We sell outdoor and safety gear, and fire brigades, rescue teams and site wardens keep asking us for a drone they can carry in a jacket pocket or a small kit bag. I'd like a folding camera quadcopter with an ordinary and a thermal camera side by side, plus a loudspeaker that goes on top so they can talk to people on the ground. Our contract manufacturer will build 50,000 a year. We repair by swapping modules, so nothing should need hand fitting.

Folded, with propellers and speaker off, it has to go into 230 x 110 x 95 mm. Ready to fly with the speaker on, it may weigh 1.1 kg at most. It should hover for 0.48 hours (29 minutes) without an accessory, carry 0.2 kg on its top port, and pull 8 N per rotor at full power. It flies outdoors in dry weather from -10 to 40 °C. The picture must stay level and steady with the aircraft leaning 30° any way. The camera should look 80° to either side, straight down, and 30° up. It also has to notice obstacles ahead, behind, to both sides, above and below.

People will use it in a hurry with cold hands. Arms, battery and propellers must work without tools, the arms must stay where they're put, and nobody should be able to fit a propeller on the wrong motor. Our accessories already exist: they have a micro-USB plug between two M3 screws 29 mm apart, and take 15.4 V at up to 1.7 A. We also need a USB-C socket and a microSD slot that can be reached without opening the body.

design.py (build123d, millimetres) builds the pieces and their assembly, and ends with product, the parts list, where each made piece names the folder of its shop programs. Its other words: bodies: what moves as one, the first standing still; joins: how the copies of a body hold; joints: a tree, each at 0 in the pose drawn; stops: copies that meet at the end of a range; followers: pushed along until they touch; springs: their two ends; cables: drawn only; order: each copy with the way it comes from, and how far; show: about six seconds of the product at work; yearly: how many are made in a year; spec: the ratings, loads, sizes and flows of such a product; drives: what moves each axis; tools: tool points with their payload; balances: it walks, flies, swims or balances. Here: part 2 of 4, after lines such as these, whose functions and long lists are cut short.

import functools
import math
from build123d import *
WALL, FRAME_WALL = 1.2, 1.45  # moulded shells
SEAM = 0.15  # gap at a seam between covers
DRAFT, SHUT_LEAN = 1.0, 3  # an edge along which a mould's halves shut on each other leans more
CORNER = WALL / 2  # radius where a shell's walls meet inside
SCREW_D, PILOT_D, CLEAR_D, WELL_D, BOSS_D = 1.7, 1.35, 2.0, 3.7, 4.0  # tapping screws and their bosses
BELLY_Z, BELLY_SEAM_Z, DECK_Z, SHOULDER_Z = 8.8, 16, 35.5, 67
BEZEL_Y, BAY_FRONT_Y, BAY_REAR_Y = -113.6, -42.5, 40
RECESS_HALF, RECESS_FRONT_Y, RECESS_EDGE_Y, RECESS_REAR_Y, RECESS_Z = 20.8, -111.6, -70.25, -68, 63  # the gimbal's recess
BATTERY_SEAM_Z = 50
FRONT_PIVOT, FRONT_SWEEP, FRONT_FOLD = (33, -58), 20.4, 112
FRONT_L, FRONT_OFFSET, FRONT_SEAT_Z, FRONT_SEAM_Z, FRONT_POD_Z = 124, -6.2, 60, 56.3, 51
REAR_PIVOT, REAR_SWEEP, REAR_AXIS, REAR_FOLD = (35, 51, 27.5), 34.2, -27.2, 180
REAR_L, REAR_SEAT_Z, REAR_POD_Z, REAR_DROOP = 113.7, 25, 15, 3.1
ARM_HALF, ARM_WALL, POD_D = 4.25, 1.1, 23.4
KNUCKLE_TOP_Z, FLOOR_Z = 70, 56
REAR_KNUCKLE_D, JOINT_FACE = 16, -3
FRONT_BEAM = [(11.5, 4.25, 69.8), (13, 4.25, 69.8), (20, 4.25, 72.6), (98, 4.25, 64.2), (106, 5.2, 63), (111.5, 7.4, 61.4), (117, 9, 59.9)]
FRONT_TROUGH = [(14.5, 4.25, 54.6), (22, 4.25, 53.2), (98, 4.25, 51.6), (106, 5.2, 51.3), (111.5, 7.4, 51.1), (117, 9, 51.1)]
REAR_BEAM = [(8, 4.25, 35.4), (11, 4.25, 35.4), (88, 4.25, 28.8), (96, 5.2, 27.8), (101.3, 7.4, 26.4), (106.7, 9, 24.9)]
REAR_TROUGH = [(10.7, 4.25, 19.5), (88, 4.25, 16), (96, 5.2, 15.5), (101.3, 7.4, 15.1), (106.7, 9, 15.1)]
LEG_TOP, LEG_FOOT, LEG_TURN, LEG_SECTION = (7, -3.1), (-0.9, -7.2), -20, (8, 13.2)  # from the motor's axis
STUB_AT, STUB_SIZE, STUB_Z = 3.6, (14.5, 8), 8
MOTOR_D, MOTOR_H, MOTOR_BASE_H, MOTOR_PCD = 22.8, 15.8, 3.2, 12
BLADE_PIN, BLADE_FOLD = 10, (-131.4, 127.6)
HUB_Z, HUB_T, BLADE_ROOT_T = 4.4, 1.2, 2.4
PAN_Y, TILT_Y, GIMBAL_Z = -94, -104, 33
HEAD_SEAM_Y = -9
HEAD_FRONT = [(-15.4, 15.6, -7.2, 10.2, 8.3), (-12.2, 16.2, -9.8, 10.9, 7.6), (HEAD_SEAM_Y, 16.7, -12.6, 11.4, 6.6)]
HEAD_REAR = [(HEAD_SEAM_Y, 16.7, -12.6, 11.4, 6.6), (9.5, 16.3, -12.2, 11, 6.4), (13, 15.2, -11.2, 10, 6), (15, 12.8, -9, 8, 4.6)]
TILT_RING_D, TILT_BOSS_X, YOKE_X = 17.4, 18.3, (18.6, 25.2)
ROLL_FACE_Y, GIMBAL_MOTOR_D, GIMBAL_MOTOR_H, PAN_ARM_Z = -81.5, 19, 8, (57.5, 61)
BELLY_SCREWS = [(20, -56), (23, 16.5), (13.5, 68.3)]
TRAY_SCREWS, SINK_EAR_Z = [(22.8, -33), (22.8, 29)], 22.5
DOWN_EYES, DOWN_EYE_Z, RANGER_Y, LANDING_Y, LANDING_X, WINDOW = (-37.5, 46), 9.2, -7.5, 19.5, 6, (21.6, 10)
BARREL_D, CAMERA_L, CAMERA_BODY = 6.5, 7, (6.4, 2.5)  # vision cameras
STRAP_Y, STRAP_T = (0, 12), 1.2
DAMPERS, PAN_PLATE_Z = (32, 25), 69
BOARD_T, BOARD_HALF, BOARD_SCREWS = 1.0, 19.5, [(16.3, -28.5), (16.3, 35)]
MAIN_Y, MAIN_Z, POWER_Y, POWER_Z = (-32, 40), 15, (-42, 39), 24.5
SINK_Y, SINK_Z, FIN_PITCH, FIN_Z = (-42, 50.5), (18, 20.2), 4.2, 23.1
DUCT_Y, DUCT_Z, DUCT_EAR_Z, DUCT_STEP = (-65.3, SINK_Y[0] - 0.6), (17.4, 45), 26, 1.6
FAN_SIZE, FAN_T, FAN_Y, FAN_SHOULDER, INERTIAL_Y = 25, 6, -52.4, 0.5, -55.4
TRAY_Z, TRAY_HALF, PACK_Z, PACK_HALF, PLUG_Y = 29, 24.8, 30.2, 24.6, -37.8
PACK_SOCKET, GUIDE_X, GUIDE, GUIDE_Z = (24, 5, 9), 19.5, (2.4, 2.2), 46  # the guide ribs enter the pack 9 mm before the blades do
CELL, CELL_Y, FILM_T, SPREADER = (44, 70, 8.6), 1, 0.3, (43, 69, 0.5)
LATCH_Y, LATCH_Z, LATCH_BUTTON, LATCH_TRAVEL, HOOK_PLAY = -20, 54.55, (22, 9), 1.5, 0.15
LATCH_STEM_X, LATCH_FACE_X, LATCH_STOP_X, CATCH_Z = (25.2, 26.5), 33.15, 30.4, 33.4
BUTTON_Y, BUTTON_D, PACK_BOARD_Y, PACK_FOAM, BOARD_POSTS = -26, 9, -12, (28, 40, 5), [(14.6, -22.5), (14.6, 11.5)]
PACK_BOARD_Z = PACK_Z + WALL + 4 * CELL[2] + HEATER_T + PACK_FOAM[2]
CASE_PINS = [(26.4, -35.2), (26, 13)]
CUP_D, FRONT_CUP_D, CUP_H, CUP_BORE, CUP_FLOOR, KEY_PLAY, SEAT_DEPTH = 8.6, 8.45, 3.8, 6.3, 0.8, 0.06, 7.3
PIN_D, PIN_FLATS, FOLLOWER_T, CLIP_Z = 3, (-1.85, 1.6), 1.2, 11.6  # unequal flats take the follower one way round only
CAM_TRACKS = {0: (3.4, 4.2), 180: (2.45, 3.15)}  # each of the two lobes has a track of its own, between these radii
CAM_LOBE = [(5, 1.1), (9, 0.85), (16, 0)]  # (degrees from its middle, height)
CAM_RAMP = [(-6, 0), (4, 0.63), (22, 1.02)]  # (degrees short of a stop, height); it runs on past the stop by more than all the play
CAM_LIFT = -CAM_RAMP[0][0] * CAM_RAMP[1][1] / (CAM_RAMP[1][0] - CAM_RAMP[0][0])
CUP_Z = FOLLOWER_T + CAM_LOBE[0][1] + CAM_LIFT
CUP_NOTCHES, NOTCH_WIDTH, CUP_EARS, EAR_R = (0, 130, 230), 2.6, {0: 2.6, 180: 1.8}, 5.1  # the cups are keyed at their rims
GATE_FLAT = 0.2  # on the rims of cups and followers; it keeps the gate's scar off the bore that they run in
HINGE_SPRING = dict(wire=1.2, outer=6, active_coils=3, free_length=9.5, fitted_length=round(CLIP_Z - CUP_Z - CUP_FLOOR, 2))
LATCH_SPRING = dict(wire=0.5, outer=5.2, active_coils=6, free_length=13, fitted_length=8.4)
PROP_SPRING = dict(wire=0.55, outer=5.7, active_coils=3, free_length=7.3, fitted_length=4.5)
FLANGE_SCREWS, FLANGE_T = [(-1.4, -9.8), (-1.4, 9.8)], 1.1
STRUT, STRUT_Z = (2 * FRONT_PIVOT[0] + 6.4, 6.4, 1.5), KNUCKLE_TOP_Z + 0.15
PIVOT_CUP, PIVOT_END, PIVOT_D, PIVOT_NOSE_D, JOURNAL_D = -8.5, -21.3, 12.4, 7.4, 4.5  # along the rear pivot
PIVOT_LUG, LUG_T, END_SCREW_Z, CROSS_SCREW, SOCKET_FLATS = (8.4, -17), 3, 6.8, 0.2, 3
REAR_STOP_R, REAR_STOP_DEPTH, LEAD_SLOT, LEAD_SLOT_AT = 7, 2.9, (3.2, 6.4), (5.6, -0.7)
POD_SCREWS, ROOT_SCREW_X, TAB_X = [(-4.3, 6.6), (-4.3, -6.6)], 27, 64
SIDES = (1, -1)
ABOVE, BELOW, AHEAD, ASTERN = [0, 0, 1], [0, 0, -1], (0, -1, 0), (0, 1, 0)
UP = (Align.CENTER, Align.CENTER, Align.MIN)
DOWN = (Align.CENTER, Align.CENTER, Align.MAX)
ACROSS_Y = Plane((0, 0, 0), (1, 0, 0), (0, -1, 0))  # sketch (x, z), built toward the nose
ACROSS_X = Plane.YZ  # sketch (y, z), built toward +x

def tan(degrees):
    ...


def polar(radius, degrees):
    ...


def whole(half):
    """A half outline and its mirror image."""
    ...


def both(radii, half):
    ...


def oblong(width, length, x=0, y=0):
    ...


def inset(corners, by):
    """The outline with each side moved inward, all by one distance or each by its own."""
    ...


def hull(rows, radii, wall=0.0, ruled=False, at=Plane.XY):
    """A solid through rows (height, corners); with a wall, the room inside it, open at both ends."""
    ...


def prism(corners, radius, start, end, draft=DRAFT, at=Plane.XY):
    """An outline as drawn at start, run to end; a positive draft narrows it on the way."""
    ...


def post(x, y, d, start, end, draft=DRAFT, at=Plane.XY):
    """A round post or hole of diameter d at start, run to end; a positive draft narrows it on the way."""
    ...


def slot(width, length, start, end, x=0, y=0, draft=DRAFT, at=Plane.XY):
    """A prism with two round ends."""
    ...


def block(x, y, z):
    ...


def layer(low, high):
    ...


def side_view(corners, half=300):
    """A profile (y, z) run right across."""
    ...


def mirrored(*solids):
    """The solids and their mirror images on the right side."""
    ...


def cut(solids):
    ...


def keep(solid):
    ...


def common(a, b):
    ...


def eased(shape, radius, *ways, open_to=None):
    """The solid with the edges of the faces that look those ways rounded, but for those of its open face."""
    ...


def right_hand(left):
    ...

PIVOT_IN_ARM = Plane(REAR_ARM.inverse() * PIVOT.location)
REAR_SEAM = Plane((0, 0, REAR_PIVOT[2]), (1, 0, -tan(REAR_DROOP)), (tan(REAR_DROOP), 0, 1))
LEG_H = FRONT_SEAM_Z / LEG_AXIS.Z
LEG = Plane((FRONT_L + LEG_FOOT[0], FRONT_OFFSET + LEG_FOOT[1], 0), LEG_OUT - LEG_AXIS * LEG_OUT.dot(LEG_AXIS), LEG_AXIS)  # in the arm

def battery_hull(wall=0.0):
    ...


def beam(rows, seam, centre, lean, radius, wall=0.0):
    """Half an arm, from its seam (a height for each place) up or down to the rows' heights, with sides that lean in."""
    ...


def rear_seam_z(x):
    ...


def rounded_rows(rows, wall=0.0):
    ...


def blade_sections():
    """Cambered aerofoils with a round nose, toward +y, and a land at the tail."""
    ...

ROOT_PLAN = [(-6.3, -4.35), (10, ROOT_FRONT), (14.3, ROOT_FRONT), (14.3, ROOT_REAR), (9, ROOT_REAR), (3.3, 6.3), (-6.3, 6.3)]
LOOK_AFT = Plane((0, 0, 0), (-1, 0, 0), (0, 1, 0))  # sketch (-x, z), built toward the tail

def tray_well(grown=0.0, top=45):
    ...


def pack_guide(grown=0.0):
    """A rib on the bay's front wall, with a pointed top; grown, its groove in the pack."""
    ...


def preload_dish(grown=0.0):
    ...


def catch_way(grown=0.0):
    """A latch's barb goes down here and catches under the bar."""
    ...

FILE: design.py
def make_battery_tray():
    """The bay's floor and front wall, with the two bars that the latches catch under"""
    with BuildPart() as tray:
        add(tray_well(WALL - 0.1, DECK_Z - 0.2))
        cut(tray_well())
        add(prism(oblong(2 * TRAY_HALF - 3, 1.5, 0, BAY_FRONT_Y - 0.6), 0.4, DECK_Z - 0.4, SHOULDER_Z - 0.1, 0.5))
        for side in SIDES:
            add(prism(oblong(3, 15, side * (TRAY_HALF + 1.8), LATCH_Y), 0.5, DECK_Z - 0.2, CATCH_Z, 0))
        cut(mirrored(catch_way()))
        add(mirrored(*(post(x, y, WELL_D + 1.8, SINK_EAR_Z + WALL, PACK_Z - 0.1, -DRAFT) for x, y in TRAY_SCREWS)))
        cut(mirrored(*(post(x, y, WELL_D - 0.2, SINK_EAR_Z + 2 * WALL, PACK_Z + 1, -DRAFT) for x, y in TRAY_SCREWS), *(post(x, y, CLEAR_D, 23, 26, 0) for x, y in TRAY_SCREWS)))
        add([preload_dish(WALL - 0.1), *mirrored(pack_guide())])
        cut([preload_dish(), prism(oblong(25, 5.6, 0, PLUG_Y), 0.6, TRAY_Z - 1, PACK_Z + 0.1, 0)])
    return tray.part


def duct_room(grown=0.0):
    """A tunnel from the grille to the sink; the fan goes in from the rear, up to a shoulder"""
    low, top = DUCT_Z
    seat, shoulder = oblong(FAN_SIZE + 0.4, top - low - 2 * WALL, 0, (low + top) / 2), FAN_Y - FAN_T
    intake = prism(inset(seat, FAN_SHOULDER - grown), CORNER + 0.2, -shoulder, -DUCT_Y[0] - WALL - 0.5 + grown, 0.55, ACROSS_Y)
    return eased(intake, CORNER, AHEAD).fuse(prism(inset(seat, -grown), CORNER, -shoulder, -SINK_Y[0], -0.55, ACROSS_Y))


def behind_duct():
    """The tunnel's mouth follows the battery tray's front wall, and reaches under it to the sink"""
    rear, step = DUCT_Y[1], TRAY_Z - 0.5
    return side_view([(rear, 0), (rear, step), (rear - DUCT_STEP, step + DUCT_STEP), (rear - DUCT_STEP, 70), (0, 70), (0, 0)])


def make_air_duct():
    """Closes the gimbal's recess with the intake grille, leads the fan's air to the sink, and carries the gimbal board and the inertial module."""
    (front, rear), (low, top) = DUCT_Y, DUCT_Z
    with BuildPart() as duct:
        wall = [(15, front - 0.2), (17.6, RECESS_REAR_Y + 0.3), (21.2, RECESS_REAR_Y + 0.3), (21.2, RECESS_REAR_Y + 2.25), (18.3, RECESS_REAR_Y + 2.25), (15.8, front + 1.7)]
        add(prism(whole(wall), 0.5, low, RECESS_Z, 0.55))
        add(prism(whole([(FAN_SIZE / 2 + 1.75, front + 0.2), (FAN_SIZE / 2 + 1.75, rear + 2)]), 0.6, low, top, 0.6))
        fillet(duct.edges(Select.NEW).filter_by(lambda edge: edge.center().Z > low + 1), CORNER - 0.1)  # the gimbal board stands 0.5 over the fan's box
        add(prism(oblong(2 * BELLY_SCREWS[0][0] + 4.6, 4.4, 0, BELLY_SCREWS[0][1]), 2, DUCT_EAR_Z, DUCT_EAR_Z + WALL))
        cut([duct_room(), behind_duct(), *mirrored(post(*BELLY_SCREWS[0], CLEAR_D, 20, 30, 0))])
        cut([prism(oblong(4, 4, x, front), 0.2, 40, 10, -0.6) for x in (-9, -3, 3, 9)])
    return duct.part


def sink_post(x, y):
    return post(x, y, 4.6, SINK_Z[0], POWER_Z, 2).fuse(post(x, y, 4.6, SINK_Z[0], MAIN_Z + BOARD_T, 3))


def heat_sink_body():
    low, high = SINK_Z
    with BuildPart() as sink:
        add(prism(whole([(12, SINK_Y[0]), (BOARD_HALF, SINK_Y[0] + 4), (BOARD_HALF, 38), (6, SINK_Y[1])]), 2, low, high, 3))
        add([prism(oblong(2.1, 76, k * FIN_PITCH, 0), 0.8, high, FIN_Z, 4) for k in range(-3, 4)])
        add(mirrored(prism(oblong(2.1, 54, 4 * FIN_PITCH, 3), 0.8, high, FIN_Z - 1, 4)))  # lower, under the motor leads
        add(mirrored(*(sink_post(x, y) for x, y in BOARD_SCREWS)))
        for x, y in TRAY_SCREWS:
            add(mirrored(hull([(low, oblong(2.6, 6, BOARD_HALF - 1.25, y)), (SINK_EAR_Z + 0.6, oblong(2.6, 5.5, BOARD_HALF - 1, y))], 0.3, ruled=True), prism(oblong(7.8, 5.4, x - 1.4, y), [2, 2, 0.3, 0.3], SINK_EAR_Z, SINK_EAR_Z + WALL, 3)))
        add([prism(oblong(7.4, 7.4, 0, y), 1, low, DOWN_EYE_Z + CAMERA_L, 4) for y in DOWN_EYES])
    return sink.part


def make_heat_sink():
    with BuildPart() as sink:
        add(heat_sink_body())
        cut(mirrored(*(post(x, y, 2, 14, 26, 0) for x, y in BOARD_SCREWS), *(post(x, y, CLEAR_D, 21, 26, 0) for x, y in TRAY_SCREWS)))
    return sink.part


# ---------------------------------------------------------------- battery

def pack_foot(wall=0.0, top=DECK_Z + 2):
    foot = prism(whole([(PACK_HALF - wall, BAY_FRONT_Y + 0.85 + wall), (PACK_HALF - wall, BAY_REAR_Y - 1.7 - wall)]), 2.2 - wall, PACK_Z + wall, top, -DRAFT)
    return eased(foot, CORNER + WALL - wall, BELOW)


def latch_window(grown=0.0):
    """Open toward the seam between the cases."""
    return prism(oblong(8, LATCH_BUTTON[0] + 0.4 + 2 * grown, LATCH_STOP_X + 3.5, LATCH_Y), 0, LATCH_Z + LATCH_BUTTON[1] / 2 + 0.2, 45, -SHUT_LEAN)


def latch_way(grown=0.0):
    return prism(oblong(5.2 + 2 * grown, 10.4 + 2 * grown, 25.5, LATCH_Y), 0.3, PACK_Z - 1, DECK_Z + 4, -SHUT_LEAN)


def make_battery_base():
    with BuildPart() as base:
        add([layer(DECK_Z + SEAM, BATTERY_SEAM_Z), pack_foot()])
        fillet(base.edges(Select.NEW), CORNER)
        keep(battery_hull().fuse(layer(0, DECK_Z - 1)))
        room = common(battery_hull(WALL), layer(DECK_Z + SEAM + WALL, BATTERY_SEAM_Z))
        cut([eased(room, CORNER, BELOW, AHEAD, ASTERN, open_to=ABOVE), pack_foot(WALL, DECK_Z + 3)])
        add(mirrored(*(post(x, y, 3.8, BATTERY_SEAM_Z, DECK_Z + 1, -0.6) for x, y in CASE_PINS)))
        # two ribs carry each latch over its whole stroke; the guides' grooves; the pocket in which the socket is bonded
        shelves = [prism(oblong(10, 1, LATCH_STEM_X[0] - LATCH_TRAVEL + 5, LATCH_Y + s * 7.5), 0.2, BATTERY_SEAM_Z, DECK_Z + 1, -0.55) for s in SIDES]
        width, length, height = PACK_SOCKET
        floor, inside = PACK_Z + WALL, battery_hull(0.5).fuse(pack_foot(0.5))
        add([*mirrored(*(common(rib, inside) for rib in [*shelves, pack_guide(WALL + 0.15)])), common(prism(oblong(width + 2.4, length + 2.2, 0, PLUG_Y), 0.6, floor - 0.1, floor + height - 1, 0.55), inside)])
        cut([*mirrored(pack_guide(0.15)), prism(oblong(width + 0.1, length + 0.1, 0, PLUG_Y), 0.4, floor, floor + height, -0.55)])
        cut([*mirrored(latch_way(), *(post(x, y, 1.7, BATTERY_SEAM_Z, BATTERY_SEAM_Z - 3, 0) for x, y in CASE_PINS)), prism(oblong(22, 3.6, 0, PLUG_Y), 0.5, PACK_Z - 1, PACK_Z + 2, 0)])
    return base.part


def make_battery_lid():
    back = LATCH_STEM_X[0] - LATCH_TRAVEL
    with BuildPart() as lid:
        add(battery_hull())
        keep(layer(BATTERY_SEAM_Z, 90))
        room = eased(common(battery_hull(WALL), layer(BATTERY_SEAM_Z + 0.2, 90)), CORNER, AHEAD, ASTERN, open_to=BELOW)
        cut([room, Solid.extrude(room.faces().sort_by(Axis.Z)[0], BELOW)])
        # each latch's housing: back rib for the spring, two guide ribs and the stop behind the window
        housing = prism(oblong(14, LATCH_BUTTON[0] + 6.4, back + 5.8, LATCH_Y), 0.8, BATTERY_SEAM_Z, 85, -0.5) - prism(oblong(LATCH_STOP_X - back, LATCH_BUTTON[0] + 4, (LATCH_STOP_X + back) / 2, LATCH_Y), 0.3, BATTERY_SEAM_Z, 85, 0.5)
        add(mirrored(*(common(p, battery_hull(0.5)) for p in [housing, *(post(x, y, 3.6, BATTERY_SEAM_Z, 85, -0.6) for x, y in CASE_PINS)])))
        add(mirrored(*(post(x, y, 1.6, BATTERY_SEAM_Z, BATTERY_SEAM_Z - 2.4, 0) for x, y in CASE_PINS)))
        # posts hold the board down on its foam, and two ribs the socket against the blades' push
        rib_x, rib_y = PACK_SOCKET[0] / 2 - 1, PLUG_Y - PACK_SOCKET[1] / 2 + 0.8
        holders = [post(x, y, 2, PACK_BOARD_Z + BOARD_T, 85, -DRAFT) for x, y in BOARD_POSTS] + [prism(oblong(1.2, 3.4, rib_x, rib_y - 0.8), 0.2, BATTERY_SEAM_Z, 85, -0.5)]
        add(mirrored(*(common(p, battery_hull(0.5)) for p in holders), prism(oblong(1.2, 1.8, rib_x, rib_y), 0.2, BATTERY_SEAM_Z, PACK_Z + WALL + PACK_SOCKET[2], 0.5)))
        cut([*mirrored(latch_window()), post(0, BUTTON_Y, BUTTON_D + 0.3, 78, 85, 0)])
    return lid.part


def make_battery_latch():
    """Drawn on the left side about its button's axis, x outward."""
    (inner, outer), (width, height), drop = LATCH_STEM_X, LATCH_BUTTON, CATCH_Z - LATCH_Z - HOOK_PLAY
    with BuildPart() as latch:
        add(prism(oblong(width, height), 2.5, LATCH_STOP_X - 1.4, LATCH_FACE_X, 0.6, ACROSS_X))
        add(prism(oblong(width + 3, height), 1, inner, LATCH_STOP_X - 0.1, 0.6, ACROSS_X))
        with BuildSketch(Plane.XZ):
            Polygon((inner, 0), (inner, drop - 2.6), (outer - 0.4, drop - 2.6), (outer + 1.4, drop - 0.4), (outer + 1.4, drop), (outer, drop), (outer, 0), align=None)  # the barb's lead-in
        extrude(amount=5, both=True)
        cut(prism(oblong(width - 2.6, height - 2.6), 1.4, inner, inner - LATCH_TRAVEL + LATCH_SPRING["fitted_length"], 0.6, ACROSS_X))
        add(post(0, 0, 3.8, LATCH_FACE_X - 0.9, LATCH_FACE_X - 4, 3, ACROSS_X))
        add([prism(oblong(1, height - 3.5, y, 0), 0.4, LATCH_FACE_X, LATCH_FACE_X + 0.4, 5, ACROSS_X) for y in (-6, -3, 0, 3, 6)])  # finger ribs
    return latch.part


def make_heat_spreader():
    """Keeps the heating film from making hot spots on a cell; anodised, and laid on in adhesive film"""
    with BuildPart() as plate:
        with BuildSketch():
            RectangleRounded(*SPREADER[:2], 3)
        extrude(amount=SPREADER[2])
    return plate.part


def make_power_button():
    """A silicone key; the four level lamps shine through its rim. It stands on its switch."""
    top = 82 - PACK_BOARD_Z - BOARD_T
    with BuildPart() as button:
        with BuildSketch(Plane.XZ):
            Polygon((0, 1.6), (1.4, 1.6), (1.7, top - 3.4), (BUTTON_D / 2, top - 3.4), (BUTTON_D / 2, top - 0.3), (BUTTON_D / 2 - 0.4, top), (0, top - 0.2), align=None)
        revolve(axis=Axis.Z)
    return button.part


def make_strap():
    """Hook-and-loop strap round battery and waist."""
    half = [(18.8, BELLY_Z - 0.05), (26, 14), (27.4, 16), (29.3, 26), (29.9, DECK_Z), (33.2, BATTERY_SEAM_Z), (30.3, 67.3), (18.7, 78.2), (0, 80.6)]
    radii = both([1, 1, 1, 10, 10, 1, 10, 6, 120], half)
    with BuildPart() as strap:
        add(prism(inset(whole(half), -STRAP_T), [r + STRAP_T for r in radii], -STRAP_Y[0], -STRAP_Y[1], 0, ACROSS_Y))
        cut(prism(whole(half), radii, -STRAP_Y[0], -STRAP_Y[1], 0, ACROSS_Y))
    return strap.part


# ---------------------------------------------------------------- arms and hinges

MOTOR_HOLES = [polar(MOTOR_PCD / 2, a) for a in (60, 180, 300)]
DECK_T, LEAD_HOLE = 1.4, (-9.7, 0, 2.8)


def front_beam(wall=0.0):
    return beam(FRONT_BEAM, lambda x: FRONT_SEAM_Z, FRONT_OFFSET, 1.5, 2, wall)


def front_trough(wall=0.0):
    return beam(FRONT_TROUGH, lambda x: FRONT_SEAM_Z, FRONT_OFFSET, 7, 1.7, wall)


def pod(x, y, seam, end, lean, wall=0.0):
    """Half a motor pod, from past its seam to its seat or its bottom."""
    way = math.copysign(1, end - seam)
    return post(x, y, POD_D - 2 * wall + 8 * tan(lean), seam - 4 * way, end - way * (wall and (DECK_T if way > 0 else wall)), lean)


def pod_holes(x, y, seat):
    holes = [post(x + a, y + b, 2.3, seat - 2, seat + 1, 0) for a, b in MOTOR_HOLES]
    return holes + [post(x, y, 5, seat - 2, seat + 1, 0), post(x + LEAD_HOLE[0], y, LEAD_HOLE[2], seat - 3, seat + 1, 0)]


def cup_notches(low, high, play):
    return [Rot(0, 0, a) * block((2, 6), (-(NOTCH_WIDTH + play) / 2, (NOTCH_WIDTH + play) / 2), (low, high)) for a in CUP_NOTCHES]


def cup_ears(start, end, play=0.0, draft=0):
    return [Rot(0, 0, a) * prism(oblong(2 + play, width + play, EAR_R - 1, 0), 0.2, start, end, draft) for a, width in CUP_EARS.items()]


FRONT_COVER_SCREWS = [(FRONT_L + x, FRONT_OFFSET + y, FRONT_POD_Z + 2.7) for x, y in POD_SCREWS] + [(ROOT_SCREW_X, FRONT_OFFSET + 0.9, FRONT_SEAM_Z)]
REAR_COVER_SCREWS = [(REAR_L + x, y, REAR_POD_Z + 2.7) for x, y in POD_SCREWS] + [(ROOT_SCREW_X, 0, 21.6)]
CUP_TURN = FRONT_SWEEP - FRONT_FOLD / 2  # in the arm


FRONT_LEAD_WAY = [(12.5, -3.1), (7, -3.1), (5, -4.3), (-0.9, -7.5), (2, -10.9), (8.5, -8.4), (12.5, -9.2)]


def front_lead_way(grown=0.0):
    """Its mouth is a window in the root's front wall, with leaning edges"""
    low, high, plan = FRONT_SEAM_Z - 1, KNUCKLE_TOP_Z - 2, inset(FRONT_LEAD_WAY, -grown)
    leans = [DRAFT] * 2 + [SHUT_LEAN] * 3 + [DRAFT] * 2
    return hull([(low, plan), (high, inset(plan, [(high - low) * tan(lean) for lean in leans]))], 0.5, ruled=True)


def seam_tabs(centre, seam, room):
    """A rib on each wall of an arm reaches into its cover, and locates it while the seam is bonded"""
    inner = ARM_HALF - ARM_WALL
    ribs = [common(prism(oblong(10, 1.7, TAB_X, centre + s * (inner - 0.45)), 0.3, seam + 0.3, seam + 20, -0.6), room) for s in SIDES]
    return ribs + [prism(oblong(10, 1.2, TAB_X, centre + s * (inner - 0.65)), 0.3, seam + 0.3, seam - 1.3, 6) for s in SIDES]


def motor_recess(x, y, seat, wall=0.0):
    return post(x, y, MOTOR_D + 0.4 + 2 * wall, seat - (wall and DECK_T), seat + 8, -3)


def front_arm_rooms(wall):
    return [front_beam(wall) - motor_recess(FRONT_L, FRONT_OFFSET, FRONT_SEAT_Z, wall + 0.2), pod(FRONT_L, FRONT_OFFSET, FRONT_SEAM_Z, FRONT_SEAT_Z, 1.5, wall)]


@functools.cache
def make_front_arm_left():
    with BuildPart() as arm:
        add(prism(ROOT_PLAN, [6.3, 1.5, 0, 0, 0, 6.3, 6.3], FRONT_SEAM_Z, KNUCKLE_TOP_Z, 1.5))
        add([front_beam(), pod(FRONT_L, FRONT_OFFSET, FRONT_SEAM_Z, FRONT_SEAT_Z, 1.5)])
        add(Pos(LEG.from_local_coords((0, 0, LEG_H))) * Rot(0, 0, LEG_TURN) * prism(oblong(*LEG_SECTION), 3.2, 0, 3.4, 14))  # covers the leg
        keep(layer(FRONT_SEAM_Z, 90))
        cut([*front_arm_rooms(ARM_WALL), motor_recess(FRONT_L, FRONT_OFFSET, FRONT_SEAT_Z)])
        *pod_screws, (x, y, z) = FRONT_COVER_SCREWS
        add([post(a, b, BOSS_D - 0.4, c, FRONT_SEAT_Z - 1, -0.6) for a, b, c in pod_screws])
        add(common(prism(oblong(BOSS_D - 0.4, 8, x, y + 2.2), 1.7, z, 73, -0.6), front_beam(0.5)))
        add(seam_tabs(FRONT_OFFSET, FRONT_SEAM_Z, front_beam(0.4)))
        cut([post(x, y, PILOT_D, z, z + 5.2, 0) for x, y, z in FRONT_COVER_SCREWS] + pod_holes(FRONT_L, FRONT_OFFSET, FRONT_SEAT_Z))
        # the cartridge's keyed seat and bore, and the way for the leads
        dogs = cup_notches(CUP_Z + CUP_FLOOR + CAM_RAMP[-1][1] - CAM_LIFT + 0.15, SEAT_DEPTH + 1, -KEY_PLAY)
        cut(Pos(0, 0, FRONT_SEAM_Z) * Rot(0, 0, CUP_TURN) * (post(0, 0, CUP_D + KEY_PLAY + 0.02, 0, SEAT_DEPTH, 0.55) - dogs))
        cut([post(0, 0, CUP_BORE + 0.5, FRONT_SEAM_Z, KNUCKLE_TOP_Z - 1.3, 0.6), post(0, 0, PIN_D + KEY_PLAY, 60, 75, 0)])
        cut(front_lead_way())
        # the root's rear wall and roof carry the arm round the leads' way
        web = prism([(3.2, -4.7), (14, -4.7), (24, -3.2), (24, -2.75), (5.2, -2.75)], 0, FRONT_SEAM_Z, 73, -0.55)
        add(common(web, front_beam(0.5).fuse(layer(FRONT_SEAM_Z - 1, KNUCKLE_TOP_Z - 1))))
        add(prism([(1.5, -6.2), (9, -9.3), (12.6, -9.6), (12.6, -2.8), (5.2, -2.8)], 0.2, KNUCKLE_TOP_Z - 0.9, KNUCKLE_TOP_Z - 2.8, 0))
    return arm.part


def make_front_arm_right():
    return right_hand(make_front_arm_left())


LAMP_Z, LAMP_BOARD_Z = 48.3, 45  # along the leg
LENS, LEG_WALL = (5.6, 11), 1


def leg_tube(wall=0.0):
    return prism(inset(oblong(*LEG_SECTION), wall), 3.2 - wall, LEG_H + 3, 2 if wall else -2, 0.55)


def leg_face(z, wall=0.0):
    """Half the leg's thickness at that height."""
    return LEG_SECTION[0] / 2 - wall - (LEG_H + 3 - z) * tan(0.55)


def front_trough_rooms(wall):
    return [front_trough(wall), pod(FRONT_L, FRONT_OFFSET, FRONT_SEAM_Z, FRONT_POD_Z, 11, wall)]


def cover_wells(screws, low, lean):
    """The bosses, and the wells and holes in them, for an arm cover's screws."""
    bosses = [post(x, y, WELL_D + 1.4, z, low(x), -lean) for x, y, z in screws]
    return bosses, [post(x, y, WELL_D - 0.3, z - 1, z - 6, -lean) for x, y, z in screws] + [post(x, y, CLEAR_D + 0.1, z - 2, z + 1, 0) for x, y, z in screws]

@functools.cache
def make_front_leg_left():
    """The arm's lower cover with the leg, which holds lamp and antenna; z runs up the leg."""
    upright = LEG.location.inverse()
    bosses, wells = cover_wells(FRONT_COVER_SCREWS, lambda x: FRONT_POD_Z + 0.5 if x > ROOT_SCREW_X else 53.8, 11)
    with BuildPart() as cover:
        add([front_trough(), pod(FRONT_L, FRONT_OFFSET, FRONT_SEAM_Z, FRONT_POD_Z, 11), LEG.location * leg_tube()])
        keep(layer(0, FRONT_SEAM_Z))
        cut(front_trough_rooms(ARM_WALL))
        add([common(b, front_trough(0.3) if b.center().X < FRONT_L / 2 else pod(FRONT_L, FRONT_OFFSET, FRONT_SEAM_Z, FRONT_POD_Z, 11, 0.3)) for b in bosses])
        cut([*wells, LEG.location * leg_tube(LEG_WALL)])
        chamfer(cover.faces().sort_by(Axis.Z)[0].edges(), 0.5)
    with BuildPart() as leg:
        add(upright * cover.part)
        cut(slot(*LENS, 1, 8, 0, LAMP_Z, 0, ACROSS_X))
    return leg.part


def make_front_leg_right():
    return right_hand(make_front_leg_left())


def make_lamp_lens():
    """z points out of the lamp."""
    with BuildPart() as lens:
        add(slot(LENS[0] + 1, LENS[1] + 1, 0, 2, draft=14))
        fillet(lens.faces().sort_by(Axis.Z)[-1].edges(), 0.8)
        add(slot(LENS[0] - 0.1, LENS[1] - 0.1, 0, -1, draft=2))
        cut(slot(LENS[0] - 2.1, LENS[1] - 2.1, -1, 1, draft=3))
    return lens.part


def rear_beam(wall=0.0):
    return beam(REAR_BEAM, rear_seam_z, 0, 1.5, 2, wall)


def rear_trough(wall=0.0):
    return beam(REAR_TROUGH, rear_seam_z, 0, 1.5, 2, wall)


def past_rear_seam(way):
    return REAR_SEAM.location * layer(0, 40 * way)


def rear_pod(end, wall=0.0):
    return pod(REAR_L, 0, rear_seam_z(REAR_L), end, 1.5, wall)


def rear_arm_rooms(wall):
    return [rear_beam(wall) - motor_recess(REAR_L, 0, REAR_SEAT_Z, wall + 0.2), rear_pod(REAR_SEAT_Z, wall)]


REAR_ROOT_X = REAR_TROUGH[0][0] - 0.2


def rear_root():
    """A drum about the pivot, cut off at a slant by the arm's outer face."""
    radius, half = REAR_KNUCKLE_D / 2, ARM_HALF + 0.1
    drum = prism([(-radius, -radius), (20, -radius), (20, radius), (-radius, radius)], [radius - 0.1, 0, 0, radius - 0.1], JOINT_FACE, 16, 0, PIVOT_IN_ARM)
    plan = [(-12, -half), (REAR_ROOT_X, -half), (REAR_ROOT_X, half), (7.5, half), (4, 8), (-12, 8)]
    root = common(drum, hull([(REAR_PIVOT[2] + z, inset(plan, abs(z) * tan(1.5))) for z in (-9, 0, 9)], 0, ruled=True))
    return common(root, post(0, 0, 19, JOINT_FACE, 12, -50, PIVOT_IN_ARM))  # its corners pass the hull


def rear_root_pocket(grown=0.0):
    return prism(oblong(6.6 + 2 * grown, 6.55 + 2 * grown, 8.6, 0), 0.6, 15, REAR_BEAM[0][2] - ARM_WALL - 0.3, 0.55)


def barrel_rib():
    """Along the top of the pivot's barrel; the arm's lug bears on its side in flight."""
    return prism(oblong(BOSS_D + 0.4, REAR_STOP_R - 2.6, 0, REAR_STOP_R / 2 + 1.5), 0.3, PIVOT_END, JOINT_FACE - 0.1, 0.6)


def rear_stop_lug():
    """On the arm's joint face, in the pivot's coordinates: full thrust presses it on the barrel's rib with 150 N"""
    start, end = JOINT_FACE + 0.5, JOINT_FACE - REAR_STOP_DEPTH
    arc = post(0, 0, 2 * REAR_STOP_R, start, end) - post(0, 0, PIVOT_NOSE_D + 0.4, start, end, -DRAFT)
    return common(arc, prism(oblong(8, 6, 5.9, 5.7), 0, start, end, 0.6)) - barrel_rib()


CROSS_SCREW_AT = PIVOT_IN_ARM.from_local_coords((0, 0, CROSS_SCREW))


@functools.cache
def make_rear_arm_left():
    x, y, axis_z = CROSS_SCREW_AT
    with BuildPart() as arm:
        add([rear_beam(), rear_pod(REAR_SEAT_Z)])
        keep(past_rear_seam(1))
        add([rear_root(), PIVOT_IN_ARM.location * rear_stop_lug()])
        cut([*rear_arm_rooms(ARM_WALL), motor_recess(REAR_L, 0, REAR_SEAT_Z)])
        add([post(a, b, BOSS_D - 0.4, z, REAR_SEAT_Z - 1 if a > ROOT_SCREW_X else 33.4, -0.6) for a, b, z in REAR_COVER_SCREWS])
        add(seam_tabs(0, rear_seam_z(TAB_X), rear_beam(0.4)))
        cut([post(a, b, PILOT_D, z, z + 5.2, 0) for a, b, z in REAR_COVER_SCREWS] + pod_holes(REAR_L, 0, REAR_SEAT_Z))
        # socket for the pin's flats, its cross screw, and the way for the leads
        flat = (SOCKET_FLATS + KEY_PLAY) / 2
        cut([common(post(0, 0, JOURNAL_D + KEY_PLAY, JOINT_FACE - 1, 2.7, 0, PIVOT_IN_ARM), layer(axis_z - flat, axis_z + flat)), slot(*LEAD_SLOT, JOINT_FACE - 0.1, 5.2, *LEAD_SLOT_AT, 0.6, PIVOT_IN_ARM)])
        cut([post(x, y, WELL_D - 0.3, axis_z - 3, 15, -DRAFT), post(x, y, CLEAR_D, axis_z - 4, axis_z, 0), post(x, y, PILOT_D, axis_z, axis_z + 6.4, 0)])
        cut(rear_root_pocket())
    return arm.part


def make_rear_arm_right():
    return right_hand(make_rear_arm_left())


def stub(wall=0.0):
    return slot(STUB_SIZE[0] - 2 * wall, STUB_SIZE[1] - 2 * wall, REAR_POD_Z + 0.5 + wall, STUB_Z + wall, REAR_L + STUB_AT - 0.5, 0, 3)


def make_rear_arm_cover():
    """The same piece on both sides; its stub carries the rear lamp."""
    bosses, wells = cover_wells(REAR_COVER_SCREWS, lambda x: REAR_POD_Z + 0.5 if x > ROOT_SCREW_X else 19.4, DRAFT)
    with BuildPart() as cover:
        add([rear_trough(), rear_pod(REAR_POD_Z), stub()])
        keep(past_rear_seam(-1))
        cut([rear_trough(ARM_WALL), rear_pod(REAR_POD_Z, ARM_WALL), stub(ARM_WALL)])
        add(bosses)
        add(prism(oblong(5.4, 6.2, REAR_ROOT_X - 2.2, 0), 0.6, REAR_TROUGH[0][2], REAR_TROUGH[0][2] + ARM_WALL, 0))  # closes the root's pocket
        cut([*wells, slot(LENS[1], LENS[0], STUB_Z - 1, STUB_Z + 2, REAR_L + STUB_AT - 0.5, 0, 0)])
    return cover.part


def cam_lobes(rows, base):
    """A lobe on each track: its half profile (degrees from its middle, z) is run along the radii, so that it bears on a line."""
    rows = [(-a, z) for a, z in rows[::-1] if a] + rows
    fan = Solid.make_loft([Wire.make_polygon([(*polar(r, a), h) for r, h in ((1, base), (7, base), (7, z), (1, z))]) for a, z in rows], True)
    return [Rot(0, 0, turn) * common(fan, post(0, 0, 2 * outer, -3, 3, 0) - post(0, 0, 2 * inner, -3, 3, 0)) for turn, (inner, outer) in CAM_TRACKS.items()]


def gate_flat(diameter):
    return block((-2, 2), (diameter / 2 - GATE_FLAT, diameter), (-2, CUP_H))


def cam_cup(fold, diameter=CUP_D):
    """z = 0 is its underside, where a land with a ramp at each end spans the fold, about +x."""
    reach = fold / 2 - CAM_LOBE[0][0]
    with BuildPart() as cup:
        Cylinder(diameter / 2, CUP_H, align=UP)
        chamfer(cup.faces().sort_by(Axis.Z)[-1].edges(), 0.25)
        add(cam_lobes([(0, -CAM_RAMP[-1][1])] + [(reach - short, -height) for short, height in CAM_RAMP[::-1]], 0.3))
        cut([post(0, 0, CUP_BORE, CUP_FLOOR, CUP_H, -0.6), post(0, 0, PIN_D + 0.08, -1, CUP_H, 0), gate_flat(diameter)])
    return cup.part


def make_front_cam_cup():
    with BuildPart() as cup:
        add(cam_cup(FRONT_FOLD, FRONT_CUP_D))
        cut(cup_notches(CUP_FLOOR, CUP_H, 0))
    return cup.part


def make_rear_cam_cup():
    with BuildPart() as cup:
        add(cup_ears(0, CUP_H - 0.25))
        cut(post(0, 0, CUP_D - 1, 0, CUP_H, 0))
        add(cam_cup(REAR_FOLD))
    return cup.part


def pin_key(start, end, play=0.0):
    return common(post(0, 0, JOURNAL_D + play, start, end, 0), block((PIN_FLATS[0] - play / 2, PIN_FLATS[1] + play / 2), (-3, 3), (start, end)))


def make_cam_follower():
    """It lies on the pin's shoulder and doesn't slide; the cup rides up on its lobes."""
    with BuildPart() as follower:
        Cylinder(CUP_D / 2, FOLLOWER_T, align=UP)
        add(cam_lobes([(a, FOLLOWER_T + height) for a, height in CAM_LOBE], FOLLOWER_T - 0.3))
        cut([pin_key(-1, FOLLOWER_T, KEY_PLAY), gate_flat(CUP_D)])
    return follower.part


KEY_H = FOLLOWER_T - 0.05


def cam_pin(length, clip):
    """From the shoulder up: the follower's key, the cup's journal, and the clip's groove."""
    radius = PIN_D / 2
    with BuildPart() as pin:
        with BuildSketch(Plane.XZ):
            Polygon((0, 0), (radius, 0), (radius, clip), (1.15, clip), (1.15, clip + 0.65), (radius, clip + 0.65), (radius, length - 0.3), (radius - 0.3, length), (0, length), align=None)
        revolve(axis=Axis.Z)
        add(pin_key(0, KEY_H))
    return pin.part


FLANGE_Z = FLOOR_Z - WALL - FRONT_SEAM_Z  # below the cup


def make_front_hinge_pin():
    with BuildPart() as pin:
        with BuildSketch(Plane.XY.offset(FLANGE_Z)):
            Circle(CUP_D / 2)
            with Locations(*FLANGE_SCREWS):
                Circle(2)
            make_hull()
            with Locations(*FLANGE_SCREWS):
                Circle(CLEAR_D / 2, mode=Mode.SUBTRACT)
        extrude(amount=-FLANGE_T)
        add([post(0, 0, CUP_D - 0.1, FLANGE_Z, 0, 0), cam_pin(16.6, CLIP_Z)])
    return pin.part


def make_hinge_strut():
    """Lies on the tips of both front pins, which the thrust presses toward each other with 55 N"""
    with BuildPart() as strut:
        with BuildSketch():
            RectangleRounded(*STRUT[:2], 3)
            with GridLocations(2 * FRONT_PIVOT[0], 0, 2, 1):
                Circle((PIN_D + KEY_PLAY) / 2, mode=Mode.SUBTRACT)
        extrude(amount=STRUT[2])
    return strut.part


def make_rear_hinge_pin():
    face, cross = PIVOT_CUP - JOINT_FACE, PIVOT_CUP - CROSS_SCREW
    with BuildPart() as pin:
        add(post(0, 0, JOURNAL_D, 0, PIVOT_CUP - 2.5, 0))
        chamfer(pin.faces().sort_by(Axis.Z)[0].edges(), 0.3)
        cut([block((-5, 5), (s * SOCKET_FLATS / 2, s * 5), (face + 0.2, -20)) for s in SIDES] + [post(0, cross, 1.8, -5, 5, 0, ACROSS_Y)])
        add(cam_pin(PIVOT_CUP - PIVOT_END + 1.4, CLIP_Z))
    return pin.part


def barrel_drum():
    return post(0, 0, PIVOT_D, PIVOT_END, PIVOT_CUP + 1.2, 0.6)


def make_pivot_barrel():
    """z along the pivot, outward; y up."""
    aft, along = PIVOT_LUG
    seat = PIVOT_CUP - SEAT_DEPTH
    with BuildPart() as barrel:
        add([barrel_drum(), post(0, 0, PIVOT_NOSE_D, PIVOT_CUP, JOINT_FACE - 0.08, 0.6), barrel_rib()])
        add(prism(oblong(BOSS_D, 2 * END_SCREW_Z + BOSS_D), 1.9, PIVOT_END, PIVOT_END + 6.8, 0.6))
        add(prism(oblong(2 * aft + 4.4, 4.4, 0, along), 2.1, 1 - LUG_T, 1, 0, ACROSS_Y))
        cut([post(0, 0, CUP_D + KEY_PLAY, PIVOT_CUP, seat, 0), post(0, 0, CUP_D + 0.2, seat, PIVOT_END - 1, -0.6), post(0, 0, JOURNAL_D + KEY_PLAY, PIVOT_CUP - 1, 0, 0)])
        cut([Rot(0, 0, -90) * way for way in cup_ears(PIVOT_CUP - CUP_Z + 0.6, seat, KEY_PLAY) + cup_ears(seat, PIVOT_END - 1, KEY_PLAY, -0.6)])
        cut([post(s * aft, along, CLEAR_D, -3, 3, 0, ACROSS_Y) for s in SIDES] + [post(0, s * END_SCREW_Z, PILOT_D, PIVOT_END, PIVOT_END + 5.4, 0) for s in SIDES])
    return barrel.part


END_PLATE = (7, 2 * END_SCREW_Z + 5, 0.8)


def make_pivot_end_plate():
    with BuildPart() as plate:
        with BuildSketch():
            RectangleRounded(*END_PLATE[:2], 2.5)
            Circle(PIN_D / 2 + 0.08, mode=Mode.SUBTRACT)
            with GridLocations(0, 2 * END_SCREW_Z, 1, 2):
                Circle(CLEAR_D / 2, mode=Mode.SUBTRACT)
        extrude(amount=END_PLATE[2])
    return plate.part


def coil(spring):
    with BuildPart() as piece:
        Cylinder(spring["outer"] / 2, spring["fitted_length"], align=UP)
        Hole(spring["outer"] / 2 - spring["wire"])
    return piece.part


def make_hinge_spring():
    return coil(HINGE_SPRING)


def make_latch_spring():
    return coil(LATCH_SPRING)


def make_propeller_spring():
    return coil(PROP_SPRING)


# ---------------------------------------------------------------- propellers

HUB_PUSH, HUB_CATCH, HUB_TWIST = 0.7, 0.5, 60  # how far a propeller can be pressed down, how deep its lugs lie in their notches, and the turn that locks it
MOUNT_D, MOUNT_H, MOUNT_FLOOR, SPIGOT_D, PEG_D = 20.4, 3.6, 0.8, 8, 5
SHAFT_BORE, LUG_Z, LUG_ANGLES = 3, (MOUNT_FLOOR + HUB_PUSH, 2.7), (90, 210, 330)
CW, CCW = 1, -1  # the way a propeller spins; its hub is turned the other way to lock it
LUGS = {CW: (3, 5.3), CCW: (2, 6)}  # width and radius: the one is too wide for the other's mount, and that too long for this
MOUNT_SCREW_R, MOUNT_SEAT_Z = 7.7, 1
MOUNT_FLAT_R = 9.7  # three flats on the rim, alike for balance; one keeps the gate's scar off the face that seats on the bell
MOUNT_SCREWS = [polar(MOUNT_SCREW_R, a + HUB_TWIST / 2) for a in LUG_ANGLES]
BLADE_Z, HUB_CAP_Z = HUB_Z + HUB_T + 0.1 + BLADE_ROOT_T / 2, HUB_Z + HUB_T + BLADE_ROOT_T + 0.2
SPRING_TOP = MOUNT_FLOOR + PROP_SPRING["fitted_length"]
BORE_END = HUB_CAP_Z + HUB_T - 0.8  # of the hub's blind bore, which the shaft's tip meets when the propeller is pressed down


def lug(hand, low, high, play=0.0):
    width, radius = LUGS[hand]
    return common(block((0, 9), (-(width + play) / 2, (width + play) / 2), (low, high)), post(0, 0, 2 * radius + 0.4 * bool(play), low, high, 0))


def lug_track(hand, low, high):
    """From an entry round to its notch, which lies along x."""
    turned_through = prism([(0, 0), (12, 0), polar(12, -hand * HUB_TWIST)], 0, low, high - HUB_CATCH, 0)
    track = common(turned_through, post(0, 0, 2 * LUGS[hand][1] + 0.4, low, high, 0)).fuse(lug(hand, low, high, 0.24))
    return track - [post(0, 0, SPIGOT_D + 0.3, low, high, 0), Rot(0, 0, -hand * HUB_TWIST) * lug(hand, low, high, 0.3)]


def propeller_mount_of(hand):
    """The hub's three lugs go down the entries, turn under the roof, and spring up into notches that drive and brake them.

    The sleeve centres the mount on the motor's shaft, and the spring's end coil is pressed over it.
    """
    with BuildPart() as mount:
        add(post(0, 0, MOUNT_D, 0, MOUNT_H, 37))
        cut(post(0, 0, SPIGOT_D + 0.3, MOUNT_FLOOR, MOUNT_H, 0))
        for a in LUG_ANGLES:
            cut([Rot(0, 0, a - hand * HUB_TWIST) * lug(hand, MOUNT_FLOOR, MOUNT_H, 0.3), Rot(0, 0, a) * lug_track(hand, 0, LUG_Z[1]), Rot(0, 0, a) * block((MOUNT_FLAT_R, MOUNT_D), (-5, 5), (0, MOUNT_H))])
            cut([Rot(0, 0, a + hand * HUB_TWIST / 2) * room for room in (post(MOUNT_SCREW_R, 0, 1.9, 0, MOUNT_H, 0), prism(oblong(8, 3.4, MOUNT_SCREW_R + 2.3, 0), 1.65, MOUNT_SEAT_Z, 4, -DRAFT))])
        add(post(0, 0, PROP_SPRING["outer"] - 2 * PROP_SPRING["wire"] + 0.1, MOUNT_FLOOR, MOUNT_FLOOR + 1.1, 0))
        cut(post(0, 0, SHAFT_BORE, 0, MOUNT_H, 0))
    return mount.part


def make_propeller_mount_cw():
    return propeller_mount_of(CW)


def make_propeller_mount_ccw():
    return propeller_mount_of(CCW)


def hub_plate(start, end):
    return prism(oblong(2 * BLADE_PIN + 9, 9), 4.3, start, end, 2)


def propeller_hub_of(hand):
    """It slides on the motor's shaft, which centres it and keeps it from tilting."""
    with BuildPart() as hub:
        add([hub_plate(HUB_Z, HUB_Z + HUB_T), post(0, 0, SPIGOT_D, HUB_Z, LUG_Z[0], 0), post(0, 0, SPIGOT_D, HUB_Z, HUB_CAP_Z, 0)])
        add(post(0, 0, PEG_D, HUB_CAP_Z, HUB_CAP_Z + HUB_T, 0))  # keys the cap, which then shares a blade's bending
        add([Rot(0, 0, a) * lug(hand, *LUG_Z) for a in LUG_ANGLES])
        with Locations((0, 0, HUB_Z + HUB_T)), GridLocations(2 * BLADE_PIN, 0, 2, 1):
            Cylinder(2.1, HUB_CAP_Z - HUB_Z - HUB_T, align=UP)
            Hole(1.05)
        cut([post(0, 0, PROP_SPRING["outer"] + 0.25, SPRING_TOP, 0, -DRAFT), post(0, 0, SHAFT_BORE, SPRING_TOP, BORE_END, 0), post(0, 0, SHAFT_BORE + 0.6, SPRING_TOP, SPRING_TOP + 0.4, 45)])
    return hub.part


def make_propeller_hub_cw():
    return propeller_hub_of(CW)


def make_propeller_hub_ccw():
    return propeller_hub_of(CCW)


def make_hub_cap():
    with BuildPart() as cap:
        add(hub_plate(0, HUB_T))
        with GridLocations(2 * BLADE_PIN, 0, 2, 1):
            Hole(1.05)
        Hole(PEG_D / 2 + 0.1)
    return cap.part


@functools.cache
def make_blade_ccw():
    """About its pin; 8.7 x 4.3 inch with a raked tip."""
    with BuildPart() as blade:
        add(prism([(-4.2, -4.2), (3, -4.2), (5.9, -3.2), (5.9, 3.2), (3, 4.2), (-4.2, 4.2)], [4.1, 4, 0, 0, 4, 4.1], -BLADE_ROOT_T / 2, BLADE_ROOT_T / 2, 0))
        add(Solid.make_loft(blade_sections()))
        Hole(2.2, 5)
        cut(post(0, 0, 4.4, 0, 5, 0))
    return blade.part


def make_blade_cw():
    return right_hand(make_blade_ccw())


# ---------------------------------------------------------------- gimbal

GIMBAL_HOLES = [polar(4.5, a) for a in (90, 210, 330)]
PAN_HOLES = [(x, -y) for x, y in GIMBAL_HOLES]
CAP_D, CAP_T, CAP_RECESS, CABLE_BORE = 15, 0.8, 2.3, 2.6
ROLL_SEAT_Y = ROLL_FACE_Y + GIMBAL_MOTOR_H - PAN_Y  # from the pan axis
ROLL_DISC_T, ROLL_SEAT_D, YOKE_BACK_T = 3.6, 21.4, 1.8
DAMPER_PLATE = (DAMPERS[0] + 8, DAMPERS[1] + 8, 1.0)
DAMPER_HOLES = [(a * DAMPERS[0] / 2, b * DAMPERS[1] / 2) for a in SIDES for b in SIDES]


def make_damper_plate():
    with BuildPart() as plate:
        with BuildSketch():
            RectangleRounded(*DAMPER_PLATE[:2], 4)
            with Locations(*DAMPER_HOLES):
                Circle(1.5, mode=Mode.SUBTRACT)
            with Locations(*PAN_HOLES):
                Circle(0.9, mode=Mode.SUBTRACT)
            Circle(1.8, mode=Mode.SUBTRACT)
        extrude(amount=DAMPER_PLATE[2])
    return plate.part


def make_damper():
    """A slim waist between two necks, 0.85 N/mm at 30 Shore A: on four of them the gimbal bounces at 36 Hz, under half the rotors' hover speed. z = 0 is the top of the recess's roof."""
    gap = PAN_PLATE_Z - RECESS_Z - WALL
    top = gap + DAMPER_PLATE[2]
    with BuildPart() as damper:
        with BuildSketch(Plane.XZ):
            waist = [(2.3, 0), (2.3, 0.4), (1, 0.8), (1, gap - 0.8), (2.3, gap - 0.4), (2.3, gap)]
            Polygon((0, -WALL - 1), (1.3, -WALL - 1), (2.2, -WALL), (1.5, -WALL), (1.5, 0), *waist, (1.5, gap), (1.5, top), (2.2, top), (1.3, top + 1), (0, top + 1), align=None)
        revolve(axis=Axis.Z)
    return damper.part


def seat_stock(z):
    """The cast face of the roll motor's seat, as y at that height."""
    return ROLL_SEAT_Y - 0.35 - (z - 22) * tan(0.8)


def pan_arm_body():
    """The casting, about the pan axis."""
    low, top = PAN_ARM_Z
    seat, back = ROLL_SEAT_Y, ROLL_SEAT_Y + ROLL_DISC_T
    neck = [(6, top), (14.6, top), (18.3, 55.5), (back - 0.5, 46), (back - 0.2, GIMBAL_Z + 8), (seat - 1, GIMBAL_Z + 8), (seat - 1, 45.8), (14.6, 53.6), (12, low), (6, low)]
    with BuildPart() as arm:
        add([post(0, 0, GIMBAL_MOTOR_D + 2, low, top, 4), post(0, GIMBAL_Z, GIMBAL_MOTOR_D + 1.7, seat - 1, back, 4, LOOK_AFT)])
        add(common(prism(neck, [0, 3, 6, 8, 0, 0, 0, 4, 2, 0], -8, 8, 0, ACROSS_X), prism(oblong(10.6, 60), 0, top + 1, 35, -1.5)))
        cut(side_view([(10, 20), (seat_stock(20), 20), (seat_stock(45.3), 45.3), (seat - 1.3, 46.3), (10, 46.3)]))
        cut([post(0, 0, CAP_D + 0.1, low + CAP_RECESS, low - 1, -0.5), post(0, GIMBAL_Z, CAP_D + 0.1, back - CAP_RECESS, back + 1, -0.5, LOOK_AFT)])
        cut([post(0, 0, 3.2, low + CAP_RECESS - 0.1, top, 3), post(0, GIMBAL_Z, 3.4, back - CAP_RECESS + 0.1, seat - 2, 3, LOOK_AFT)])
        # the cables' way: under the motor's seat, then down the back of the neck
        cut(prism(oblong(2.4, 5.4, 0, 8.7), 0.3, low + CAP_RECESS, low - 1, -3))
        floor = [(10.2, low + 1), (13.4, low + 1), (16.9, 54.8), (back - CAP_RECESS, 45.4), (back - CAP_RECESS, 39), (30, 39), (30, top + 1), (10.1, top + 1)]
        cut(common(prism(floor, [0, 2, 5, 3, 0, 0, 0, 0], -3, 3, 0, ACROSS_X), prism(oblong(2.2, 60), 0, 38, top + 2, -1.5)))
    return arm.part


def make_pan_arm():
    with BuildPart() as arm:
        add(pan_arm_body())
        cut(post(0, GIMBAL_Z, ROLL_SEAT_D, ROLL_SEAT_Y, ROLL_SEAT_Y - 2, 0, LOOK_AFT))
        cut([post(x, y, 1.8, *PAN_ARM_Z, 0) for x, y in PAN_HOLES] + [post(x, GIMBAL_Z - y, 1.8, ROLL_SEAT_Y, ROLL_SEAT_Y + 2, 0, LOOK_AFT) for x, y in GIMBAL_HOLES])
    return arm.part


YOKE_BACK_Y = ROLL_FACE_Y - TILT_Y  # from the tilt axis
HEAD_WELL_D, HEAD_SEAT_T = 4, 1.4  # counterbore for an M1.6 pan head, and the metal under it
IDLER_X, IDLER_SEAT_D = (YOKE_X[0] + 1.5, YOKE_X[0] + 4), 7.01  # G7, for an MR74 bearing; its outer ring is glued in and its inner ring pressed, so it has the large clearance MC5


def past_ring_face():
    """The rings' inner faces have draft both ways from the parting line."""
    inner = YOKE_X[0]
    return prism([(inner, 0), (inner + 0.3, 10), (60, 10), (60, -10), (inner + 0.3, -10)], 0, -12, 12, 0, ACROSS_Y)


STOP_PIN, STOP_R = (1.5, 8), 5.8
STOP_PIN_AT = polar(STOP_R, 135)


def stop_slot():
    """The camera's pin runs here, and meets an end 2 degrees past each end of the tilt"""
    start, end = -TILT_BOSS_X, -YOKE_X[1]
    arc = post(0, 0, 2 * STOP_R + 1.9, start, end, -2, ACROSS_X) - post(0, 0, 2 * STOP_R - 1.9, start, end, 2, ACROSS_X)
    return common(arc, prism(oblong(20, 20, STOP_PIN[0] / 2 + 0.2 - 10), 0, start, end, -2, ACROSS_X))


def yoke_body(stock=0.0):
    """About the tilt axis: the motor's ring on the left, the idler bearing's on the right; stock is left in the bores."""
    (inner, outer), back = YOKE_X, YOKE_BACK_Y
    half = [(inner + 3.4, 2), (outer - 0.2, 2), (outer - 0.2, 11.5), (14.6, back - 0.3)]
    hollow = [(13.4, back - 3), (inner + 3.4, 10.4)]
    plan = half + [(-x, y) for x, y in half[::-1]] + [(-x, y) for x, y in hollow[::-1]] + hollow
    radii = [0, 0, 9, 9, 9, 9, 0, 0, 6, 6, 6, 6]
    with BuildPart() as yoke:
        add([prism(plan, radii, 0, 5.6 * s, 2.5) for s in SIDES])
        add(common(post(0, 0, GIMBAL_MOTOR_D, back - YOKE_BACK_T - 1, back, 1.5, LOOK_AFT), side_view([(back, -10), (back, 10), (back - YOKE_BACK_T + 0.25, 10), (back - YOKE_BACK_T - 0.1, 0), (back - YOKE_BACK_T + 0.25, -10)])))
        add(mirrored(common(post(0, 0, TILT_RING_D, inner, outer, 1.5, ACROSS_X), past_ring_face())))
        cut(mirrored(prism(oblong(5.2, 1.8, 8.6, 0), 0.8, inner + 3.2, outer + 1, -3, ACROSS_X)))  # the cables' way into the rings
        cut([post(0, 0, CAP_D + 0.05 - 2 * stock, inner, outer, -2 * bool(stock), ACROSS_X), post(0, 0, CAP_D + 0.1, -IDLER_X[1], -outer, -0.5, ACROSS_X)])
        cut([post(0, 0, 6, -inner, -outer, -2 * bool(stock), ACROSS_X), post(0, 0, 3.2, back + 1, back - 4, 0, LOOK_AFT), stop_slot()])
    return yoke.part


def make_roll_yoke():
    back = YOKE_BACK_Y
    with BuildPart() as yoke:
        add(yoke_body())
        cut([post(0, 0, IDLER_SEAT_D, -IDLER_X[0], -YOKE_X[1], 0, ACROSS_X)] + [post(x, -y, 1.8, back, back - 4, 0, LOOK_AFT) for x, y in GIMBAL_HOLES])
        cut([post(x, -y, HEAD_WELL_D, back - HEAD_SEAT_T, back - 4, 0, LOOK_AFT) for x, y in GIMBAL_HOLES])
    return yoke.part


def make_gimbal_cap():
    with BuildPart() as cap:
        Cylinder(CAP_D / 2, CAP_T, align=UP)
    return cap.part


TILT_PIN = (4.8, 0.6, 4.005, 7.2, CABLE_BORE)  # head, its height, shank (k5, for an MR74 bearing), length under the head, bore
TILT_PIN_TIP = (3.52, IDLER_X[1] - TILT_BOSS_X)  # s6, pressed into the camera up to its shoulder


def make_tilt_pin():
    """Hollow, for the camera's cable and its plug; z = 0 is under its head."""
    head_d, head_t, shank_d, length, bore = TILT_PIN
    with BuildPart() as pin:
        Cylinder(head_d / 2, head_t, align=UP)
        Cylinder(shank_d / 2, TILT_PIN_TIP[1], align=DOWN)
        Cylinder(TILT_PIN_TIP[0] / 2, length, align=DOWN)
        chamfer(pin.faces().sort_by(Axis.Z)[0].edges(), 0.2)
        Hole(bore / 2)
    return pin.part


HEAD_THREAD = 4
HEAD_SCREWS, FRAME_Y, FRAME_T, LENS_Z, LENS_X = [(-8.5, -7.2), (8.5, -7.2)], -2.6, 1.0, 1.5, (-6.6, 7.2)


def head_room(wall):
    return common(rounded_rows([(HEAD_SEAM_Y - 1, *HEAD_REAR[0][1:])] + HEAD_REAR[1:], wall), block((-30, 30), (-20, HEAD_REAR[-1][0] - wall), (-30, 30)))


def camera_shell_body():
    with BuildPart() as shell:
        add([rounded_rows(HEAD_REAR), *mirrored(post(0, 0, TILT_RING_D - 0.4, TILT_BOSS_X, 12, -1.5, ACROSS_X))])
        cut(head_room(WALL))
        x, z = HEAD_SCREWS[1]
        add(mirrored(common(prism(oblong(5.6, 9, x, z - 1.7), 2.7, -FRAME_Y - FRAME_T, -16, -1.5, ACROSS_Y), head_room(0.5))))
        cut([post(x, z, 3.5, -FRAME_Y - FRAME_T - 2, -16, -1.5, ACROSS_Y) for x, z in HEAD_SCREWS])
        cut(common(post(0, 0, 5.06, 14, 20, 0, ACROSS_X), layer(-3, 2.03)))  # takes the tilt motor's hub and its flat
    return shell.part


def make_camera_shell():
    with BuildPart() as shell:
        add(camera_shell_body())
        cut([post(0, 0, TILT_PIN_TIP[0] - 0.02, -14, -20, 0, ACROSS_X), post(*STOP_PIN_AT, STOP_PIN[0], -14, -20, 0, ACROSS_X)] + [post(x, z, 1.8, -FRAME_Y, -FRAME_Y - 4, 0, ACROSS_Y) for x, z in HEAD_SCREWS])
    return shell.part


CAMERA_WINDOW = (27.6, 13.8)


def camera_front_body():
    face = HEAD_FRONT[0][0]
    with BuildPart() as front:
        add(rounded_rows(HEAD_FRONT))
        fillet(front.faces().sort_by(Axis.Y)[0].edges(), 0.7)
        cut(common(rounded_rows(HEAD_FRONT, 1.1), block((-30, 30), (face + 2.2, 0), (-30, 30))))
        inside = rounded_rows(HEAD_FRONT, 0.5).fuse(block((-20, 20), (HEAD_SEAM_Y, 0), (-20, 20)))
        add([common(post(x, z, 3.8, -FRAME_Y, -face - 1.5, -1.5, ACROSS_Y), inside) for x, z in HEAD_SCREWS])
        cut([slot(*CAMERA_WINDOW, -face - 1.2, -face + 1, 0, LENS_Z, -3, ACROSS_Y), slot(CAMERA_WINDOW[0] - 2.4, CAMERA_WINDOW[1] - 2.4, -face - 2.4, -face, 0, LENS_Z, -3, ACROSS_Y)])
    return front.part


def make_camera_front():
    with BuildPart() as front:
        add(camera_front_body())
        for x, z in HEAD_SCREWS:
            cut([post(x, z, d, -FRAME_Y, -FRAME_Y + depth, 0, ACROSS_Y) for d, depth in ((1.6, HEAD_THREAD), (1.25, HEAD_THREAD + 1.2))])
    return front.part


def make_camera_bezel():
    """z points ahead."""
    with BuildPart() as bezel:
        add(slot(CAMERA_WINDOW[0] - 0.15, CAMERA_WINDOW[1] - 0.15, 0, 1.1, draft=2))
        cut([post(LENS_X[0], 0, 9.6, 0, 1.2, -15), post(LENS_X[1], 0, 8.2, 0, 1.2, -15), slot(3.6, 1.5, 0.85, 1.2, 0.6, 5, -5)])
    return bezel.part


CAMERA_FRAME = (26, 19, -0.6)  # width, height, middle


def make_camera_frame():
    with BuildPart() as frame:
        with BuildSketch():
            with Locations((0, CAMERA_FRAME[2])):
                RectangleRounded(*CAMERA_FRAME[:2], 3.5)
            with Locations(*HEAD_SCREWS):
                Circle(CLEAR_D / 2, mode=Mode.SUBTRACT)
            with Locations(*((x, LENS_Z) for x in LENS_X)):
                Circle(2.5, mode=Mode.SUBTRACT)
        extrude(amount=FRAME_T)
    return frame.part


# ---------------------------------------------------------------- loudspeaker

STAND_SCREWS, STAND_T, HONEYCOMB_R, BAR = [(-5, -107), (5, -107)], 3.5, 9.3, 1.4
AMPLIFIER_Z, AMPLIFIER_Y = 105, -109.5
KEEL_SCREWS, KEEL_SEAT_Z, RAIL_Z = [(12.6, -118.4), (12.6, -100.4)], 99.7, (100.8, 104.6)
